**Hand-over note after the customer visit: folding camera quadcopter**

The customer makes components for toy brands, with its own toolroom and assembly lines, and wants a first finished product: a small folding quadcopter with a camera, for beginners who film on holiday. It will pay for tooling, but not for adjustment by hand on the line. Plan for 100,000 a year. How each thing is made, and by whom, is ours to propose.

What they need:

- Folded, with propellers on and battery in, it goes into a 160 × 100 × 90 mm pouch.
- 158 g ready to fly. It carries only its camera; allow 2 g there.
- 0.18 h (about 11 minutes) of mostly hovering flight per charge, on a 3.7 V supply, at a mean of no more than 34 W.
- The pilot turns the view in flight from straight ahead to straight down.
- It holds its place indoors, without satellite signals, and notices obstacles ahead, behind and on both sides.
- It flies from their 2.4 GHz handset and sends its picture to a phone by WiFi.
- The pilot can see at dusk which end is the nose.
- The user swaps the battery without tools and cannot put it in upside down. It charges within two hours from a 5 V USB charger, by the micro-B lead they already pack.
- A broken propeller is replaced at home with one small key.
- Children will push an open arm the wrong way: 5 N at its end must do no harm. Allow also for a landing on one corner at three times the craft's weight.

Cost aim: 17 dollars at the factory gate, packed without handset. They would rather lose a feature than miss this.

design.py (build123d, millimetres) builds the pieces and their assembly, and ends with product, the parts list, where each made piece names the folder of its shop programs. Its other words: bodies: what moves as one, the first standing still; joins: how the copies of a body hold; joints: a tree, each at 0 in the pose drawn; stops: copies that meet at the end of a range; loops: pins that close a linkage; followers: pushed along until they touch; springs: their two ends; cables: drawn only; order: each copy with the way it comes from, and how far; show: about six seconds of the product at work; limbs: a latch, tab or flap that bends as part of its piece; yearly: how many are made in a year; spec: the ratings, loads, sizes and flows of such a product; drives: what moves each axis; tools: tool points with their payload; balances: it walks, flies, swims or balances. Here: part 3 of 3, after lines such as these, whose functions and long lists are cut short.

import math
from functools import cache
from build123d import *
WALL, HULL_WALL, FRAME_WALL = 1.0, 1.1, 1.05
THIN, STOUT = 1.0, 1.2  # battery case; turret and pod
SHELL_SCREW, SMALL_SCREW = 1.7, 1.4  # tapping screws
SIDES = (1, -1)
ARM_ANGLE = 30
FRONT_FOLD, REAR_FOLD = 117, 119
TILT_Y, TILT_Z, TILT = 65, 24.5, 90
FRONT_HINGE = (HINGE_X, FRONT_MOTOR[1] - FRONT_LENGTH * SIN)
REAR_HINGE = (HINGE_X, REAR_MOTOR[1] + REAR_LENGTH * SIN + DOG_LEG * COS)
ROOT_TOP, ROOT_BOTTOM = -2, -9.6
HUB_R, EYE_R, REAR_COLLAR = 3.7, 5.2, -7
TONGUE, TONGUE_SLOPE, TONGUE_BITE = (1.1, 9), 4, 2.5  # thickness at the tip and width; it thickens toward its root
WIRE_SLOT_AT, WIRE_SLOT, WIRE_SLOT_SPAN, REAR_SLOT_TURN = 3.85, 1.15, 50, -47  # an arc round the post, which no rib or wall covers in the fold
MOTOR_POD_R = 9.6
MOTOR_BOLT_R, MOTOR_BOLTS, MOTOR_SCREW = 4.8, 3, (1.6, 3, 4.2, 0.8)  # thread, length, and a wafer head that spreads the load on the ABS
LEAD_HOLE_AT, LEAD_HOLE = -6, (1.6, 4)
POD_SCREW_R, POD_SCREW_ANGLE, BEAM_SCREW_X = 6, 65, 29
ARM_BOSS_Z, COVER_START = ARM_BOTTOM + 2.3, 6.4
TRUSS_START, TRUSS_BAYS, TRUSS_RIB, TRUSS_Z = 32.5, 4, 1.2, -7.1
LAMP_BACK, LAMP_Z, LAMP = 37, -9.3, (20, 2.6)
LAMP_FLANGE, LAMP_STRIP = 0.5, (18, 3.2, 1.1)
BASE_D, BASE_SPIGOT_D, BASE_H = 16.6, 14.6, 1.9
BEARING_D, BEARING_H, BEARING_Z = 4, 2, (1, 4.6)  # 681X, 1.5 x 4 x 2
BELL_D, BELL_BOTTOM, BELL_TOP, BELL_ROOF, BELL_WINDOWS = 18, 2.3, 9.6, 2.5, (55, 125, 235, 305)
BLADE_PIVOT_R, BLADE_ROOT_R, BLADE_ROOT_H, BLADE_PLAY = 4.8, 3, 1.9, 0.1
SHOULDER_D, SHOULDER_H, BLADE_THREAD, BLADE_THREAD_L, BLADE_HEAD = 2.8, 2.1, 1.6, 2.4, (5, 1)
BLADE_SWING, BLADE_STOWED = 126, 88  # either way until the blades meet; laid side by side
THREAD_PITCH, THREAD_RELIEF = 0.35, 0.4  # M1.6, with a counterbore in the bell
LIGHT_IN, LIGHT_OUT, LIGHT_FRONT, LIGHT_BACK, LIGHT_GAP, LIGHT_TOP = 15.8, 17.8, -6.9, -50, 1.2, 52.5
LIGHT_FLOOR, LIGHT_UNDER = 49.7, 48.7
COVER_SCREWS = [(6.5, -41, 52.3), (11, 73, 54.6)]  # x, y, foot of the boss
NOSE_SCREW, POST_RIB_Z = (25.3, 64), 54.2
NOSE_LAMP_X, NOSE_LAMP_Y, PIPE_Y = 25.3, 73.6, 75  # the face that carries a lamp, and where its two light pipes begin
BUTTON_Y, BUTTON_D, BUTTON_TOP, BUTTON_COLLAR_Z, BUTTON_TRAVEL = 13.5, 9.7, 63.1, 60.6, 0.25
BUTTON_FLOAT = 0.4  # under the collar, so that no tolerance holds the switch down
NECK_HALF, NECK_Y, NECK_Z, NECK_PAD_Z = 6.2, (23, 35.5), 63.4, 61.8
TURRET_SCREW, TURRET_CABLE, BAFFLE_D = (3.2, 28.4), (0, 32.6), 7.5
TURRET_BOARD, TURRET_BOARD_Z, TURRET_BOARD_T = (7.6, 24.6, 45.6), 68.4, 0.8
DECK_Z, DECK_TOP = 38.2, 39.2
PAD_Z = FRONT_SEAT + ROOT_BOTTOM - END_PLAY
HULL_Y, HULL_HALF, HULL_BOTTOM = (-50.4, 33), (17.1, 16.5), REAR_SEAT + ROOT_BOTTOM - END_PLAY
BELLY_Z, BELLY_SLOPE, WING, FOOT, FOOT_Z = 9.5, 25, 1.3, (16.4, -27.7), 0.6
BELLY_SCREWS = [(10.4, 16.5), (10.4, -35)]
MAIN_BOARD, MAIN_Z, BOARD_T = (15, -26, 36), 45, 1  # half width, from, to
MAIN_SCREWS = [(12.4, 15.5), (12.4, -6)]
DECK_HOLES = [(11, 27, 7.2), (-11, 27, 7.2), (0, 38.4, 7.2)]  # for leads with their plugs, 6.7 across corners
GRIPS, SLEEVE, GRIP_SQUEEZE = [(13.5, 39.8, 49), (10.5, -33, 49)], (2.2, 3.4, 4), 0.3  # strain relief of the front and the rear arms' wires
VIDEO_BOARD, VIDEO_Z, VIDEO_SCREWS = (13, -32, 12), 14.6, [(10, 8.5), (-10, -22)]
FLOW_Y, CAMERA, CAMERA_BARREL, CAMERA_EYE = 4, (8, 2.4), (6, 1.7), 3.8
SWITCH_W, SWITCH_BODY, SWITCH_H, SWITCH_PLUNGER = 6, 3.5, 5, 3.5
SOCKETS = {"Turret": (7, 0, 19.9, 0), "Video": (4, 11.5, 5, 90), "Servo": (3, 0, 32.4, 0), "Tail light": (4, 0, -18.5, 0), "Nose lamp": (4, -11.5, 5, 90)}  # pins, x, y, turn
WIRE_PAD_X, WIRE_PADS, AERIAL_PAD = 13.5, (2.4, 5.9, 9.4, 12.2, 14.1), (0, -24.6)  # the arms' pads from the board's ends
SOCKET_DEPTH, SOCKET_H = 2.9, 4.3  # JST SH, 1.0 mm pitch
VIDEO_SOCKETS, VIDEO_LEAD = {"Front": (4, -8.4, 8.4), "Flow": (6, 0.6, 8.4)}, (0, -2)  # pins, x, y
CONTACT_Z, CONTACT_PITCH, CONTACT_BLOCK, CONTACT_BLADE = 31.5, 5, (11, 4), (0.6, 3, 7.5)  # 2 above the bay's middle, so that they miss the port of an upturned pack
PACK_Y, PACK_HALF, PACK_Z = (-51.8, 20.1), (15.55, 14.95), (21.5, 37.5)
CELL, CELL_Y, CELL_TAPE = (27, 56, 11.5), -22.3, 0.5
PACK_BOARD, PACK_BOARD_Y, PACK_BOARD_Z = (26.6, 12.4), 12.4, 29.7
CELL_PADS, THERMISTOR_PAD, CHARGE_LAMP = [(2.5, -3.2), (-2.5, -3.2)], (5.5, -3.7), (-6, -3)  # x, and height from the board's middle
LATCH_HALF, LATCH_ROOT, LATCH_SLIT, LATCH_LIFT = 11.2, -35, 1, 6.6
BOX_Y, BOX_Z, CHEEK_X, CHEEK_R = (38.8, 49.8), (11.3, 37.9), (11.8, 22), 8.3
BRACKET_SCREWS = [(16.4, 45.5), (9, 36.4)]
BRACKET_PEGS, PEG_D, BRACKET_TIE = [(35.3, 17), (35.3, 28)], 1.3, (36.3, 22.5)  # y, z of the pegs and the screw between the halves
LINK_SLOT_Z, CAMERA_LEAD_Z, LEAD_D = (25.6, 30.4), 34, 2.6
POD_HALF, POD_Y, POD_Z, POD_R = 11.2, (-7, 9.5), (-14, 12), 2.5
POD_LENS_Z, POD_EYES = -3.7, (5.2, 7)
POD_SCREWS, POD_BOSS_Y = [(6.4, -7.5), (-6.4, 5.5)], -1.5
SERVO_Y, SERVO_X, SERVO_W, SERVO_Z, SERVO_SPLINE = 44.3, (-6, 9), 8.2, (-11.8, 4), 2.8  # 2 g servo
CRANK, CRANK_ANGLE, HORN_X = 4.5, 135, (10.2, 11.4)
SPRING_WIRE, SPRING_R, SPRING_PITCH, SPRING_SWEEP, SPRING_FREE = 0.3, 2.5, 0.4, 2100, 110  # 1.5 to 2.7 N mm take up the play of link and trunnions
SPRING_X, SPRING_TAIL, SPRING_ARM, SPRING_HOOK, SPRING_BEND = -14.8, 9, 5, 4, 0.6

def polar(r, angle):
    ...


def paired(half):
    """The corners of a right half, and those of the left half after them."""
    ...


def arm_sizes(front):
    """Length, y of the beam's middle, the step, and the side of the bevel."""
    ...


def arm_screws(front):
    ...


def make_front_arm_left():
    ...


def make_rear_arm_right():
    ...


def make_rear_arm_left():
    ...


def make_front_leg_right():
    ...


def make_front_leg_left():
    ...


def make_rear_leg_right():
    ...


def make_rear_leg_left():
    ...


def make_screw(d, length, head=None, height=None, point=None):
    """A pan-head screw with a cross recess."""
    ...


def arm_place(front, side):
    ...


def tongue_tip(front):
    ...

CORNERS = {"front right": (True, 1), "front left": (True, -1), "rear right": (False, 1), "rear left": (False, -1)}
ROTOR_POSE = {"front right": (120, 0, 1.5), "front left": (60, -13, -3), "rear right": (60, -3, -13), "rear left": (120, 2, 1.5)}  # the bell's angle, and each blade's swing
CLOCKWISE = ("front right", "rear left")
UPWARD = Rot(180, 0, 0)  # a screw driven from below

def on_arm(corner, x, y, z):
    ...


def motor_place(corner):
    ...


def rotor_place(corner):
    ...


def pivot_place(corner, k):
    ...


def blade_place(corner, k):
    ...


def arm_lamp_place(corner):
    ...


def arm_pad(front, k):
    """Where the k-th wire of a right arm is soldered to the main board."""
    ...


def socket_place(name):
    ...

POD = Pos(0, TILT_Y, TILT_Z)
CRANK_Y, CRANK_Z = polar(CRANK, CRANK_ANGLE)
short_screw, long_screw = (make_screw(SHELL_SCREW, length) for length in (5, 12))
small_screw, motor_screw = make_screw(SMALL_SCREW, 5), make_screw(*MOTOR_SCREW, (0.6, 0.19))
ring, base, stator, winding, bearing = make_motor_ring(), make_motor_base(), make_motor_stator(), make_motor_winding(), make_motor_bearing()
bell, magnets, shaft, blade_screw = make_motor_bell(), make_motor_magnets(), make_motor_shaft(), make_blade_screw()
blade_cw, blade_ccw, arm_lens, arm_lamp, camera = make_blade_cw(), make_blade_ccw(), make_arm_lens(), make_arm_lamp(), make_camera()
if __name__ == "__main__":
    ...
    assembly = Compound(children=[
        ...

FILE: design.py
        arm_place(True, -1) * make_front_arm_left(),  # Front arm left-1
        arm_place(False, 1) * make_rear_arm_right(),  # Rear arm right-1
        arm_place(False, -1) * make_rear_arm_left(),  # Rear arm left-1
        arm_place(True, 1) * make_front_leg_right(),  # Front leg right-1
        arm_place(True, -1) * make_front_leg_left(),  # Front leg left-1
        arm_place(False, 1) * make_rear_leg_right(),  # Rear leg right-1
        arm_place(False, -1) * make_rear_leg_left(),  # Rear leg left-1
        *[arm_lamp_place(c) * arm_lens for c in CORNERS if CORNERS[c][0]],  # Front arm lens
        *[arm_lamp_place(c) * arm_lens for c in CORNERS if not CORNERS[c][0]],  # Rear arm lens
        *[arm_lamp_place(c) * arm_lamp for c in CORNERS],  # Arm lamp
        *[motor_place(c) * ring for c in CORNERS],  # Motor ring
        *[motor_place(c) * base for c in CORNERS],  # Motor base
        *[motor_place(c) * stator for c in CORNERS],  # Motor stator
        *[motor_place(c) * winding for c in CORNERS],  # Motor winding
        *[motor_place(c) * Pos(0, 0, z) * bearing for c in CORNERS for z in BEARING_Z],  # Motor bearing
        *[rotor_place(c) * bell for c in CORNERS],  # Motor bell
        *[rotor_place(c) * magnets for c in CORNERS],  # Motor magnets
        *[rotor_place(c) * shaft for c in CORNERS],  # Motor shaft
        *[blade_place(c, k) * blade_cw for c in CORNERS if c in CLOCKWISE for k in (0, 1)],  # Blade CW
        *[blade_place(c, k) * blade_ccw for c in CORNERS if c not in CLOCKWISE for k in (0, 1)],  # Blade CCW
        *[pivot_place(c, k) * blade_screw for c in CORNERS for k in (0, 1)],  # Blade screw
        *[motor_place(c) * Pos(*polar(MOTOR_BOLT_R, 360 * k / MOTOR_BOLTS), -1.2 * WALL) * UPWARD * motor_screw for c in CORNERS for k in range(MOTOR_BOLTS)],  # Motor screw
        *[on_arm(c, x, y, ARM_BOSS_Z - WALL) * UPWARD * small_screw for c in CORNERS for x, y in arm_screws(CORNERS[c][0])],  # Leg screw
        *[Pos(x, y, PAD_Z - WALL) * UPWARD * short_screw for x, y in paired([NOSE_SCREW])],  # Hull screw
        *[Pos(x, y, PAD_Z - WALL) * UPWARD * long_screw for x, y in paired([FRONT_HINGE])],  # Front hinge screw
        *[Pos(x, y, HULL_BOTTOM - WING) * UPWARD * long_screw for x, y in paired([REAR_HINGE])],  # Rear hinge screw
        *[Pos(x, y, HULL_BOTTOM - WALL) * UPWARD * short_screw for x, y in paired(BELLY_SCREWS)],  # Belly screw
        *[Pos(x, y, z - WALL) * UPWARD * short_screw for x, y, z in paired(COVER_SCREWS)],  # Cover screw
        *[Pos(x, y, MAIN_Z + BOARD_T) * short_screw for x, y in paired(MAIN_SCREWS)],  # Board screw
        *[Pos(x, y, DECK_TOP) * short_screw for x, y in paired(BRACKET_SCREWS)],  # Bracket screw
        *[Pos(x, y, NECK_PAD_Z) * UPWARD * long_screw for x, y in paired([TURRET_SCREW])],  # Turret screw
        *[Pos(x, y, VIDEO_Z + BOARD_T) * make_screw(SMALL_SCREW, 4) for x, y in VIDEO_SCREWS],  # Video screw
        *[POD * Pos(x, POD_BOSS_Y - STOUT, z) * Rot(90, 0, 0) * small_screw for x, z in POD_SCREWS],  # Pod screw
        Pos(WALL, *BRACKET_TIE) * Rot(0, 90, 0) * small_screw,  # Tie screw-1
    ])


def copies(name, count, first=1):
    return [f"{name}-{k}" for k in range(first, first + count)]


def moulded(name, finish, material="ABS"):
    return {name: {"folder": name.lower().replace(" ", "_"), "material": material, "finish": finish}}


def bought(name, finish, material, grams, **more):
    return {"bought": name, "finish": finish, "material": material, "grams": grams, **more}


def tapped(d, pitch, places, start, end):
    return [{"male": False, "d": d, "pitch": pitch, "from": [x, y, start], "to": [x, y, end]} for x, y in places]


def put(what, way=(0, 0, 1), travel=40):
    return {"put": what if isinstance(what, list) else [what], "from": list(way), "travel": travel}


def group(name, first, *steps):
    return {"group": name, "steps": [{"put": first if isinstance(first, list) else [first]}, *steps]}


BELOW, AHEAD, BEHIND, RIGHT, LEFT = (0, 0, -1), (0, 1, 0), (0, -1, 0), (1, 0, 0), (-1, 0, 0)
BLACK, WHITE, CYAN = "#1d1d1f plastic", "#f2f2f2 plastic", "#2ff0f0 plastic"
MOTOR = "brushless outrunner motor 1503, 3200 KV, 0.31 ohm, 3.7 V, 5 A, shaft 1.5"
SERVO_UNIT = "micro servo 2 g, 3.7 V, 0.02 N m"
SWITCH = "tactile switch 6 x 6 x 5, surface mount, 1.6 N"
pieces = {}
for name in ("Hull", "Upper frame", "Belly cover", "Turret top", "Turret base", "Battery case", "Battery lid", "Bracket right", "Bracket left", "Pod front", "Pod back",
             *(f"{end} {part} {side}" for part in ("arm", "leg") for end in ("Front", "Rear") for side in ("right", "left"))):
    pieces |= moulded(name, BLACK)
for side in ("right", "left"):
    pieces |= moulded(f"Tail light {side}", "#7de08a plastic", "PC") | moulded(f"Upper lens {side}", CYAN, "PC") | moulded(f"Lower lens {side}", CYAN, "PC")
    pieces[f"Tail strip {side}"] = bought(f"flexible addressable RGB LED strip, 6 LEDs 1515, 3.7 V 0.2 W, self-adhesive, {side}", "white plastic", "polyimide", 0.15)
pieces |= moulded("Top cover", WHITE) | moulded("Power button", "#38383a plastic") | moulded("Motor ring", "#12bdf5 plastic", "PC")
pieces |= moulded("Blade CW", "#262626 plastic", "PA6") | moulded("Blade CCW", "#262626 plastic", "PA6")
pieces |= {
    "Front arm lens": {"folder": "arm_lens", "material": "PC", "finish": WHITE},
    "Rear arm lens": {"folder": "arm_lens", "material": "PC", "finish": CYAN},
    "Blade screw": {"folder": "blade_screw", "material": "cold-heading steel C10C", "finish": "nickel",
                    "threads": [{"male": True, "d": BLADE_THREAD, "pitch": THREAD_PITCH, "from": [0, 0, 0], "to": [0, 0, -BLADE_THREAD_L]}]},
    "Tilt link": {"folder": "tilt_link", "material": "stainless steel 304", "finish": "stainless steel"},
    "Tilt spring": {"folder": "tilt_spring", "material": "stainless spring steel 301", "finish": "stainless steel", "flexible": True},
    **{name: {"folder": name.lower().replace(" ", "_"), "material": "FR4", "finish": "green plastic"} for name in ("Main board", "Video board", "Turret board", "Pack board")},
    "Motor base": bought(MOTOR, "black anodised", "aluminium", 0.9, threads=tapped(1.6, 0.35, [polar(MOTOR_BOLT_R, 360 * k / MOTOR_BOLTS) for k in range(MOTOR_BOLTS)], 0, BASE_H)),
    "Motor stator": bought(MOTOR, "grey steel", "silicon steel", 1.6),
    "Motor winding": bought(MOTOR, "copper", "copper", 1.1),
    "Motor bearing": bought(MOTOR, "steel", "bearing steel", 0.12),
    "Motor bell": bought(MOTOR, "aluminium", "aluminium and steel", 2, threads=tapped(BLADE_THREAD, THREAD_PITCH, paired([(BLADE_PIVOT_R, 0)]), BELL_TOP - THREAD_RELIEF, BELL_TOP - BELL_ROOF)),
    "Motor magnets": bought(MOTOR, "nickel", "neodymium", 0.9),
    "Motor shaft": bought(MOTOR, "blackened steel", "steel", 0.14),
    "Servo case": bought(SERVO_UNIT, "black plastic", "PA6", 2),
    "Servo output": bought(SERVO_UNIT, "white plastic", "acetal (POM)", 0.1),
    "Front camera": bought("USB camera module 480p, 8 x 8, 3.3 V, with lead and JST SH plug", "black plastic", "plastic and glass", 0.4),
    "Flow camera": bought("optical flow camera module, SPI, 8 x 8, 3.3 V, with lead and JST SH plug", "black plastic", "plastic and glass", 0.4),
    "Switch body": bought(SWITCH, "black plastic", "PA6", 0.25),
    "Switch plunger": bought(SWITCH, "grey plastic", "acetal (POM)", 0.03),
    "Nose LED": bought("flexible LED strip, 2 LEDs, cyan, 3 V 0.09 W, self-adhesive", "white plastic", "polyimide", 0.05),
    "Arm lamp": bought("flexible LED strip, 3 LEDs with resistors, 3.7 V 0.1 W, self-adhesive", "white plastic", "polyimide", 0.06),
    "Infrared emitter": bought("infrared LED 3 mm, 940 nm, 20 mA, 0.03 W", "#14141c plastic", "epoxy", 0.1),
    "Infrared receiver": bought("infrared receiver 38 kHz, 5 mm dome, 3 V, 0.003 W", "#0c0c10 plastic", "epoxy", 0.25),
    **{f"{name} plug": bought(f"JST SH socket with plug, {SOCKETS[name][0]} pins, 1 A", "white plastic", "PA6", 0.15) for name in SOCKETS},
    "Contact block": bought("battery blade connector, 2 poles, 20 A, board mount", "black plastic", "PA6 and plated brass", 1.1),
    "Pack socket": bought("battery blade socket, 2 poles, 20 A, board mount", "black plastic", "PA6 and phosphor bronze", 0.7),
    "USB socket": bought("micro USB B socket, upright, five pins and two shell legs through the board, 2 A", "stainless steel", "stainless steel", 0.3),
    "Fuse": bought("chip fuse 1206, 15 A, 32 V, surface mount", "white plastic", "ceramic", 0.01),
    # 2000 mAh is the label; under flight load a cell of this size gives about 1400
    "Cell": bought("lithium polymer pouch cell 3.7 V, 2000 mAh, 20 A, with protection board and thermistor", "silver foil", "foil pouch, lithium polymer", 30),
    "Wire sleeve": bought("silicone sleeve 2.2 x 3.4 x 4", "grey rubber", "silicone", 0.03),
    "Cell tape": bought("double-sided foam tape 0.5 mm", "grey foam", "foam", 0.05),
    # Driven to 0.03 N m, a motor screw presses with 8 MPa on the seat; no liquid thread locker comes near ABS or PC
    "Motor screw": bought("wafer head screw M1.6 x 3, head 4.2, with dry nylon patch", "zinc steel", "steel", 0.11,
                          threads=[{"male": True, "d": MOTOR_SCREW[0], "pitch": THREAD_PITCH, "from": [0, 0, 0], "to": [0, 0, -MOTOR_SCREW[1]]}]),
    "Video screw": {"bought": "TAPPING 1.4x4"},
    **{f"{name} screw": {"bought": "TAPPING 1.4x5"} for name in ("Leg", "Pod", "Tie")},
    **{f"{name} screw": {"bought": "TAPPING 1.7x12"} for name in ("Turret", "Front hinge", "Rear hinge")},
    **{f"{name} screw": {"bought": "TAPPING 1.7x5"} for name in ("Hull", "Belly", "Cover", "Board", "Bracket")},
}

bodies = {
    "body": ["Hull-1"],
    "pod": ["Pod front-1", "Pod back-1", "Front camera-1", *copies("Pod screw", 2)],
    "horn": ["Servo output-1"],
    "link": ["Tilt link-1"],
    "battery": ["Battery case-1", "Battery lid-1", "Cell-1", "Cell tape-1", "Pack board-1", "Pack socket-1", "USB socket-1", "Fuse-1"],
    "button": ["Power button-1"],
    "plunger": ["Switch plunger-1"],
}
joins = [
    ["Battery lid-1", "Battery case-1", "weld"], ["Cell tape-1", "Battery case-1", "glue"], ["Cell-1", "Cell tape-1", "glue"], ["Servo case-1", "Bracket left-1", "glue"],
    *([part, "Pack board-1", "solder"] for part in ("Pack socket-1", "USB socket-1", "Fuse-1")),
    *([part, "Main board-1", "solder"] for part in ("Switch body-1", "Contact block-1", *(f"{name} plug-1" for name in SOCKETS))),
    *([part, "Turret board-1", "solder"] for part in ("Infrared receiver-1", *copies("Infrared emitter", 4))),
    *([f"{part} {side}-1", "Upper frame-1", "glue"] for part in ("Tail light", "Tail strip", "Upper lens") for side in ("right", "left")),
    *([part, "Hull-1", "glue"] for part in ("Lower lens right-1", "Lower lens left-1", *copies("Nose LED", 2))),
    *([sleeve, "Hull-1", "clamp"] for sleeve in copies("Wire sleeve", 4)),
]
joints = [
    {"name": "camera servo", "type": "hinge", "on": "body", "moves": "horn", "at": [0, SERVO_Y, TILT_Z], "axis": LEFT, "range": [0, TILT]},
    {"name": "link pin", "type": "hinge", "on": "horn", "moves": "link", "at": [HORN_X[1], SERVO_Y + CRANK_Y, TILT_Z + CRANK_Z], "axis": RIGHT},
    {"name": "camera tilt", "type": "hinge", "on": "body", "moves": "pod", "at": [0, TILT_Y, TILT_Z], "axis": LEFT, "range": [0, TILT]},
    {"name": "battery", "type": "slide", "on": "body", "moves": "battery", "at": [0, 0, CONTACT_Z], "axis": BEHIND, "range": [0, 75], "comes_out": True, "after": {"latch": LATCH_LIFT},
     "holds_by": ["latch", "Hull-1"]},
    {"name": "power button", "type": "slide", "on": "body", "moves": "button", "at": [0, BUTTON_Y, BUTTON_TOP], "axis": BELOW, "range": [-BUTTON_FLOAT, BUTTON_TRAVEL], "holds_by": "hand"},
    {"name": "switch", "type": "slide", "on": "body", "moves": "plunger", "at": [0, BUTTON_Y, MAIN_Z + BOARD_T + SWITCH_H], "axis": BELOW, "range": [0, BUTTON_TRAVEL]},
]
stops = [{"joint": "power button", "at": -BUTTON_FLOAT, "between": ["Power button-1", "Top cover-1"]}, {"joint": "switch", "at": BUTTON_TRAVEL, "between": ["Switch plunger-1", "Switch body-1"]}]
limbs = [{"name": "latch", "of": "Battery lid-1", "box": [[-LATCH_HALF - 0.4, -56, 15], [LATCH_HALF + 0.4, LATCH_ROOT, 24]], "at": [0, LATCH_ROOT, PACK_Z[0] + THIN / 2], "axis": LEFT, "range": [0, LATCH_LIFT]}]
followers = [{"joint": "switch", "between": ["Switch plunger-1", "Power button-1"], "toward": -1}]
drives = [{"joint": "camera servo", "by": ["Servo case-1", "Servo output-1"], "rated": 0.01, "peak": 0.02, "speed": 400}]
arm_groups, blade_steps, stowed = [], [], {}
for n, (corner, (front, side)) in enumerate(CORNERS.items()):
    end, hand = corner.capitalize().split()
    arm_copy, leg, lens = f"{end} arm {hand}-1", f"{end} leg {hand}-1", f"{end} arm lens-{n % 2 + 1}"
    fixed = [f"Motor {part}-{n + 1}" for part in ("base", "stator", "winding")] + copies("Motor bearing", 2, 2 * n + 1)
    turning = [f"Motor {part}-{n + 1}" for part in ("bell", "magnets", "shaft")]
    motor_screws, leg_screws, blade_screws = copies("Motor screw", 3, 3 * n + 1), copies("Leg screw", 3, 3 * n + 1), copies("Blade screw", 2, 2 * n + 1)
    blades = copies("Blade CW" if corner in CLOCKWISE else "Blade CCW", 2, 1 if front else 3)
    bodies[f"{corner} arm"] = [arm_copy, leg, lens, f"Arm lamp-{n + 1}", f"Motor ring-{n + 1}", *fixed, *motor_screws, *leg_screws]
    bodies[f"{corner} rotor"] = [*turning, *blade_screws]
    joins.append([f"Arm lamp-{n + 1}", leg, "glue"])
    # To fold an arm, its blades are first laid back along it; the rear arms fold first.
    way, fold = (-side, FRONT_FOLD) if front else (side, REAR_FOLD)
    heading = (ARM_ANGLE if front else -ARM_ANGLE) * side + 90 * (1 - side)
    bell_angle, *swings = ROTOR_POSE[corner]
    across = (heading + 90 - bell_angle + 90) % 180 - 90
    laid = {f"{corner} rotor": across}
    for k, blade in enumerate(blades):
        back = (heading + 180 - bell_angle - across - 180 * k + 180) % 360 - 180
        laid[f"{corner} blade {k + 1}"] = math.copysign(BLADE_STOWED, back) - swings[k]
        bodies[f"{corner} blade {k + 1}"] = [blade]
    stowed[corner] = laid
    joints.append({"name": f"{corner} fold", "type": "hinge", "on": "body", "moves": f"{corner} arm", "at": list(arm_place(front, side).position), "axis": [0, 0, way], "range": [0, fold],
                   "holds_by": ["Upper frame-1", arm_copy], "after": laid})
    joints.append({"name": f"{corner} rotor", "type": "hinge", "on": f"{corner} arm", "moves": f"{corner} rotor", "at": list(motor_place(corner).position), "axis": [0, 0, 1]})
    joints += [{"name": f"{corner} blade {k + 1}", "type": "hinge", "on": f"{corner} rotor", "moves": f"{corner} blade {k + 1}", "at": list(pivot_place(corner, k).position), "axis": [0, 0, 1],
                "range": [-BLADE_SWING - swings[k], BLADE_SWING - swings[k]], "holds_by": "load"} for k in (0, 1)]  # flung straight by the spin
    stops += [{"joint": f"{corner} fold", "at": 0, "between": [arm_copy, "Hull-1" if front else "Belly cover-1"]},
              {"joint": f"{corner} fold", "at": fold, "between": [f"Motor ring-{n + 1}", "Upper frame-1"] if front else [arm_copy, f"Bracket {hand}-1"]}]
    (x, y), root = (FRONT_HINGE, 59) if front else (REAR_HINGE, 28.4)
    inner, outer = sorted((side * (x - EYE_R - 2), side * (x - HUB_R)))
    limbs.append({"name": f"{corner} detent", "of": "Upper frame-1", "box": [[inner, y - TONGUE[1] / 2 - 0.4, tongue_tip(front) - 0.3], [outer, y + TONGUE[1] / 2 + 0.4, root]],
                  "at": [side * (x - EYE_R - 0.4), y, root], "axis": [0, side, 0], "range": [0, 5]})
    followers.append({"joint": f"{corner} detent", "between": [f"{corner} detent", arm_copy], "toward": -1})
    drives.append({"joint": f"{corner} rotor", "by": [fixed[1], turning[1]], "rated": 0.009, "peak": 0.014, "speed": 50000})
    inward = (arm_lamp_place(corner) * Pos(0, 0, -1.6)).position - arm_lamp_place(corner).position
    arm_groups += [
        group(f"{corner} leg", leg, put(f"Arm lamp-{n + 1}", travel=10)),
        group(f"{corner} arm", arm_copy, put(f"Motor ring-{n + 1}", travel=10), put(fixed + turning, travel=15), put(motor_screws, BELOW, 20),
              {"put": [lens], "path": [list(inward), [0, 0, -10]]}, put(f"@{corner} leg", BELOW, 15), put(leg_screws, BELOW, 45))]
    blade_steps += [put(blades, travel=10), put(blade_screws, travel=10)]
for joint in joints:
    if joint["name"].startswith("front") and joint["name"].endswith("fold"):
        behind = joint["name"].replace("front", "rear").removesuffix(" fold")
        joint["after"] = {**stowed[behind], f"{behind} fold": REAR_FOLD, **joint["after"]}

order = [
    *arm_groups,
    group("turret board", "Turret board-1", put(["Infrared receiver-1", *copies("Infrared emitter", 4)], travel=12)),
    group("turret", "Turret base-1", put("@turret board", travel=15), put("Turret top-1", travel=15)),
    group("cover", "Top cover-1", put("@turret", travel=15), put(copies("Turret screw", 2), BELOW, 20)),
    group("main board", "Main board-1", put(["Switch body-1", "Switch plunger-1"], travel=10), put([f"{name} plug-1" for name in SOCKETS], travel=10), put("Contact block-1", BELOW, 10)),
    group("pod", "Pod front-1", put("Front camera-1", BEHIND, 15), put("Pod back-1", BEHIND, 15), put(copies("Pod screw", 2), BEHIND, 12)),
    group("gimbal", "Bracket left-1", put(["Servo case-1", "Servo output-1"], RIGHT, 20), put("Tilt spring-1", RIGHT, 30), put("@pod", RIGHT, 30), put("Tilt link-1", RIGHT, 8), put("Bracket right-1", RIGHT, 25),
          put("Tie screw-1", RIGHT, 25)),
    group("hull", "Hull-1", put("@gimbal", BELOW, 30), put(copies("Bracket screw", 4), travel=20), put(copies("Nose LED", 2), travel=18), put(["Lower lens right-1", "Lower lens left-1"], AHEAD, 10)),
    group("belly", "Belly cover-1", put("Flow camera-1", travel=10), put("Video board-1", travel=10), put(copies("Video screw", 2), travel=10)),
    group("pack board", "Pack board-1", put("Fuse-1", BEHIND, 10), put(["Pack socket-1", "USB socket-1"], AHEAD, 10)),
    # The cell's leads are soldered to the board on the bench, and the two go into the case together
    group("battery", "Battery case-1", put("Cell tape-1", BELOW, 20), put(["Cell-1", "@pack board"], BELOW, 20), put("Battery lid-1", BELOW, 10)),
    group("top", "Upper frame-1", put(["Upper lens right-1", "Upper lens left-1"], AHEAD, 10), put(["Tail light right-1", "Tail light left-1"], travel=15), put(["Tail strip right-1", "Tail strip left-1"], BELOW, 40),
          put("Power button-1", travel=15), put("@cover", travel=25), put(copies("Cover screw", 4), BELOW, 40)),
    {"put": ["@hull"]},
    put("@belly", BELOW, 20), put(copies("Belly screw", 4), BELOW, 20),  # the plugs pass the deck before the main board covers its holes
    put("@main board", travel=30), put(copies("Board screw", 4), travel=15),
    *(put(f"@{corner} arm", travel=55) for corner in CORNERS), put(copies("Wire sleeve", 4), travel=15),  # the arms stand on their posts; all their wires are soldered from above
    # The leads of turret and tail light are long enough to be plugged in with the top held 50 above the hull
    put("@top", travel=50), put([*copies("Hull screw", 2), *copies("Front hinge screw", 2)], BELOW, 35), put(copies("Rear hinge screw", 2), BELOW, 20),
    *blade_steps,
    put("@battery", BEHIND, 80),
]


def cable(d, colours, *legs):
    """A lead with one core of diameter d for each colour. legs: (body, place, points); each point is x, y, z and the way in which the lead runs there."""
    colours, across = colours.split(), Vector(1, 0.3, 0.2)
    ring = min(len(colours), 6)
    cores = [polar(d / 2 / math.sin(math.pi / ring) if 1 < ring > k else 0, 360 * k / ring) for k in range(len(colours))]
    through = [[] for _ in cores]
    for body, place, points in legs:
        for p in points:
            at, way = (place * Pos(*p[:3])).position, (Rot(*place.orientation) * Pos(Vector(*p[3:]).normalized())).position
            across = (across - way * across.dot(way)).normalized()
            for path, (u, v) in zip(through, cores):
                path.append([body, list(at + across * u + way.cross(across) * v), list(way)])
    return [{"d": d, "finish": f"{colour} plastic", "through": path} for colour, path in zip(colours, through)]


def on_body(*points, side=1):
    return "body", Pos(), [(side * x, y, z, side * u, v, w) for x, y, z, u, v, w in points]


def arm_wire(corner, k):
    """Motor wires 0 to 2 and lamp wires 3 and 4: along the arm, up through the slot in its eye, and round the post with slack to the main board."""
    front, side = CORNERS[corner]
    length, mid, _, _ = arm_sizes(front)
    lane, level, spread = -2.6 if k < 3 else 2.6, TRUSS_Z - 0.6 - 0.85 * (k % 3), 0.82 * k - 1.6
    angle = (0 if front else REAR_SLOT_TURN) + math.degrees(spread / WIRE_SLOT_AT)
    slot, out = Vector(polar(WIRE_SLOT_AT, angle)), Vector(polar(1, angle))
    if k < 3:
        points = [*((length + LEAD_HOLE_AT, mid + k - 1, z, 0, 0, -1) for z in (1.5, -5)), (length - MOTOR_POD_R, mid + k - 1, level, -1, 0, 0), (length - 22, mid + lane, level, -1, 0, 0)]
    else:
        points = [(length - LAMP_BACK - LAMP_STRIP[0] / 2, mid + 1.8, LAMP_Z + (1.1 if k == 3 else -1.1), -1, 0, 0.4)]
    points += [(BEAM_SCREW_X + 2, mid + lane, level, -1, 0, 0), (BEAM_SCREW_X - 3, mid + lane, level + 0.6, -1, 0, 0.2),
               (slot.X + 3.2 * out.X + 5, mid + spread, -6.6, -1, 0, 0), (slot.X, slot.Y, -3.6, 0, 0, 1), (slot.X, slot.Y, ROOT_TOP, 0, 0, 1)]
    (x, y, z), (u, v), way = GRIPS[not front], polar(0.66, 72 * k), -1 if front else 1
    if front:
        inside = [(28 + u, 43, 52.2 + v, -0.4, 1, 0), (22.5, 49.5 + u, 52 + v, -1, 0, 0), (x + 1 - u, 45, z + 0.6 + v, -0.4, -1, -0.2)]
    else:
        inside = [(23.5, -38.5 + 0.8 * spread, 25.6, -1, -0.3, 0.1), (18, -39 + 0.8 * spread, 30, 0, -0.3, 1), (18, -44 + spread, 37, 0, 0, 1), (13.5 - u, -44, 45 + v, -1, 0.3, 0.7)]
    inside += [(x - u, y + end * way * SLEEVE[2] / 2, z + v, 0, way, 0) for end in (-1, 1)]
    inside.append((*arm_pad(front, k), MAIN_Z + BOARD_T, 0, 0, -1))
    mirror_y = [(x, side * y, z, u, side * v, w) for x, y, z, u, v, w in points]
    return cable(0.8 if k < 3 else 0.5, ("red", "black", "blue", "white", "grey")[k], (f"{corner} arm", arm_place(front, side), mirror_y), on_body(*inside, side=side))


# Supply: the cell, 3.7 V, gives 6 A in hover, 11 A at full throttle and 16 A at most, through its protection board, the 15 A fuse on the pack board and the 20 A blade connector to the main board's planes.
#   The pack board charges it at 2 A from 5 V USB. On the main board, one regulator keeps 3.3 V on the motor controllers, which sleep; the soft latch switches another, 3.0 V, 0.2 A,
#   for controller, sensors, radio and turret, and with it the cell's voltage, 1 A, for servo, tail strips and video board. That board's step-down converter gives 3.3 V, 0.5 A; with the load switch and the lead it loses
#   0.13 V, so its rail keeps 3.0 V down to 3.15 V at the cell: the craft lands at 3.4 V in hover, and full throttle then takes 0.15 V more, and the fuse 0.03 V.
# Motors: each has a bridge of three P and three N MOSFETs with a sensorless controller of its own on the main board, and three wires through its arm. No brakes or encoders.
#   Winding, wires and switches make 0.4 ohm: on 3.7 V a rotor turns 8,300 rpm, takes 2.7 A and lifts 0.74 N; its reaction presses the arm against its open stop.
#   The controllers ramp the duty, which holds a motor to 4.8 A as it speeds up. A blocked rotor takes 10 A, half of the switches' pulse rating, until its missing back EMF stops the bridge within 20 ms.
# Tilt servo: a pulse from the controller, by the servo plug. Arm lamps: a pair through each arm. Nose lamps and tail strips: by their plugs.
# Turret: four emitter outputs and the receiver's input, by the turret plug. Cameras: plugs on the video board, which has supply and a serial line by the video plug.
# Stop: the power button signals the soft latch; held for 3 s it resets the controller by hardware. Either way the throttle pulses end, all four bridges open, and the latch drops.
# The last lead from the main board is the radio's aerial, with a free end.
plug = lambda name, along=0: tuple((socket_place(name) * Pos(along, 0.2, SOCKET_H + 2)).position)
video_socket = lambda name: (VIDEO_SOCKETS[name][1], VIDEO_SOCKETS[name][2] + 2.6, VIDEO_Z + BOARD_T + 1.5, 0, -1, 0)
leads = [
    *(arm_wire(corner, k) for corner in CORNERS for k in range(5)),
    cable(0.5, "red black white yellow green blue grey", on_body((*TURRET_CABLE, TURRET_BOARD_Z, 0, 0, -1), (*TURRET_CABLE, NECK_PAD_Z, 0, 0, -1), (0, 37.5, 58, 0, 1, 0), (0, 58, 57, 0, 1, 0), (4, 63, 56.5, 1, 0.2, -0.1),
                                                                 (8, 58, 56, 0, -1, 0), (7, 32, 56, -0.2, -1, 0), (2, 23.5, 55.8, -0.6, -1, 0), (*plug("Turret"), 0, 0, -1))),
    cable(0.5, "red brown orange", on_body((3, SERVO_Y - 2, TILT_Z + SERVO_Z[1], 0, 0, 1), (1, 38.2, 36.4, 0, 0, 1), (1, 38.4, 44, 0, 0, 1), (0.4, 38.5, 52.4, 0, 0, 1), (0.2, 35.6, 55.4, 0, -1, 0), (*plug("Servo"), 0, 0, -1))),
    cable(0.4, "red black white green", ("pod", POD, [(0, POD_Y[1] - STOUT - CAMERA[1] - CAMERA_BARREL[1], -1.5, 0, -1, 0), (0, POD_Y[0] + 1.5, 0, 0, -1, 0), (0, POD_Y[0], 0, 0, -1, 0)]),
          on_body((0, 54, 22, 0, -1, 0), (0, 51.6, 25.5, 0, 0, 1), (0, 53.4, 31.5, 0, 0, 1), (0, BOX_Y[1], CAMERA_LEAD_Z, 0, -1, 0), (-1, 41.5, CAMERA_LEAD_Z - 0.4, 0, -1, 0), (-1, 38, 37, 0, 0, 1), (-1, 38, 39.4, 0, 0, 1),
                  (-1.5, 43, 42.5, 0, 1, 0), (-5, 54, 42.5, -1, 0.2, 0), (-8, 43, 42.5, 0, -1, 0), (-8.5, 32, 42.5, -0.3, -1, 0), (*DECK_HOLES[1][:2], 39, 0, 0, -1), (-9, 26.5, 23, 0, 0, -1), (-6, 18, 17.4, 0, -1, 0), video_socket("Front"))),
    cable(0.5, "red black white yellow", on_body((*plug("Video"), 0, 0, 1), (13.5, 9, 55.6, 0.5, 1, 0), (17.2, 18, 47, 0, 0.4, -1), (14.5, 26, 42.4, -1, 0.5, 0), (*DECK_HOLES[0][:2], 38.8, 0, 0, -1), (9, 26.5, 23, 0, 0, -1),
                                                 (6.4, 17, 18, 0, -1, 0), (6.2, 4, 18.2, -0.3, -1, 0), (*VIDEO_LEAD, VIDEO_Z + BOARD_T, -0.4, 0, -1))),
    cable(0.3, "red black white green yellow blue", on_body((0, FLOW_Y + CAMERA[0] / 2, VIDEO_Z - 0.6, 0, 1, 0), (0, VIDEO_BOARD[2] + 1, VIDEO_Z - 0.6, 0, 1, 0), (0.3, VIDEO_BOARD[2] + 2.8, VIDEO_Z + 1, 0, 0, 1), video_socket("Flow"))),
    *(cable(0.6, "red black", on_body((s * (NOSE_LAMP_X - 1.5), NOSE_LAMP_Y + 0.6, 47, -s, 0, 0), (s * 19, 70, 47.5, -s * 0.5, -1, 0), (s * 12, 56, 50, -s * 0.6, -1, 0.2), (s - 8, 34, 56, -0.2, -1, 0), (s - 10, 12, 56.2, 0, -1, 0),
                                (*plug("Nose lamp", s), 0, 0, -1))) for s in SIDES),

    *(cable(0.5, "red black green", on_body((s * 3, LIGHT_BACK + 2.3, LIGHT_UNDER - 0.5, 0, 1, -0.4), (s * 1.5, -38, 48.5, 0, 1, 0.3), (s * 7, -20, 54.5, 0, 1, 0.1), (s * 7.5, -1, 56, 0, 1, 0), (s * 4.5, 2.5, 56.3, -s, 0.1, 0.1),
                                            (s * 1.5, -1, 56.3, 0, -1, 0), (s, -14.5, 55.8, 0, -1, 0), (*plug("Tail light", s), 0, 0, -1))) for s in SIDES),
    cable(0.8, "orange", on_body((*AERIAL_PAD, MAIN_Z, 0, 0, -1), (0, AERIAL_PAD[1] - 3, MAIN_Z - 3, 0, -1, 0), (0, -49, MAIN_Z - 3, 0, -1, 0))),
    *(cable(d, colour, ("battery", Pos(), [(x, CELL_Y + CELL[1] / 2, PACK_BOARD_Z + z, 0, 1, 0), (x, PACK_BOARD_Y, PACK_BOARD_Z + z, 0, 1, 0)]))
      for (x, z), d, colour in zip([*CELL_PADS, THERMISTOR_PAD], (1.6, 1.6, 0.6), ("red", "black", "white"))),
]

spin = lambda turns: {f"{corner} rotor": 360 * turns * (-1 if corner in CLOCKWISE else 1) for corner in CORNERS}
folded = lambda front, part: {f"{corner} fold": part * (FRONT_FOLD if front else REAR_FOLD) for corner in CORNERS if CORNERS[corner][0] == front}
packed = {joint: angle + spin(4).get(joint, 0) for laid in stowed.values() for joint, angle in laid.items()}
show = [
    {"move": {**spin(2), "camera servo": TILT}, "seconds": 1.2, "steady": True}, {"move": {**spin(4), "camera servo": 0}, "seconds": 1.2, "steady": True},
    {"move": packed, "seconds": 0.7}, {"move": folded(False, 1), "seconds": 0.7}, {"move": folded(True, 1), "seconds": 0.7},
    {"move": folded(True, 0), "seconds": 0.6}, {"move": folded(False, 0), "seconds": 0.6}, {"move": {**dict.fromkeys(packed, 0), **spin(4)}, "seconds": 0.6},
]
product = {
    "name": "D9 folding camera quadcopter",
    "yearly": 100000,
    "pieces": pieces,
    "bodies": bodies,
    "joins": joins,
    "joints": joints,
    "stops": stops,
    "limbs": limbs,
    "followers": followers,
    "loops": [{"between": ["link", "pod"], "at": [POD_HALF, TILT_Y + CRANK_Y, TILT_Z + CRANK_Z], "axis": RIGHT}],
    "springs": [{"copy": "Tilt spring-1", "from": ["body", [SPRING_X, TILT_Y - SPRING_TAIL, TILT_Z + SPRING_R]], "to": ["pod", [SPRING_X + SPRING_PITCH * SPRING_SWEEP / 360 + SPRING_HOOK, TILT_Y, TILT_Z + SPRING_ARM]]}],
    "drives": drives,
    # It carries nothing but its camera
    "tools": [{"on": "Front camera-1", "at": [0, TILT_Y + POD_Y[1], TILT_Z + POD_LENS_Z], "payload_kg": 0.002}],
    "balances": True,
    "cables": [core for lead in leads for core in lead],
    "order": order,
    "show": show,
    "spec": {"grams": 158, "volts": 3.7, "watts": 34, "run_hours": 0.18},
}
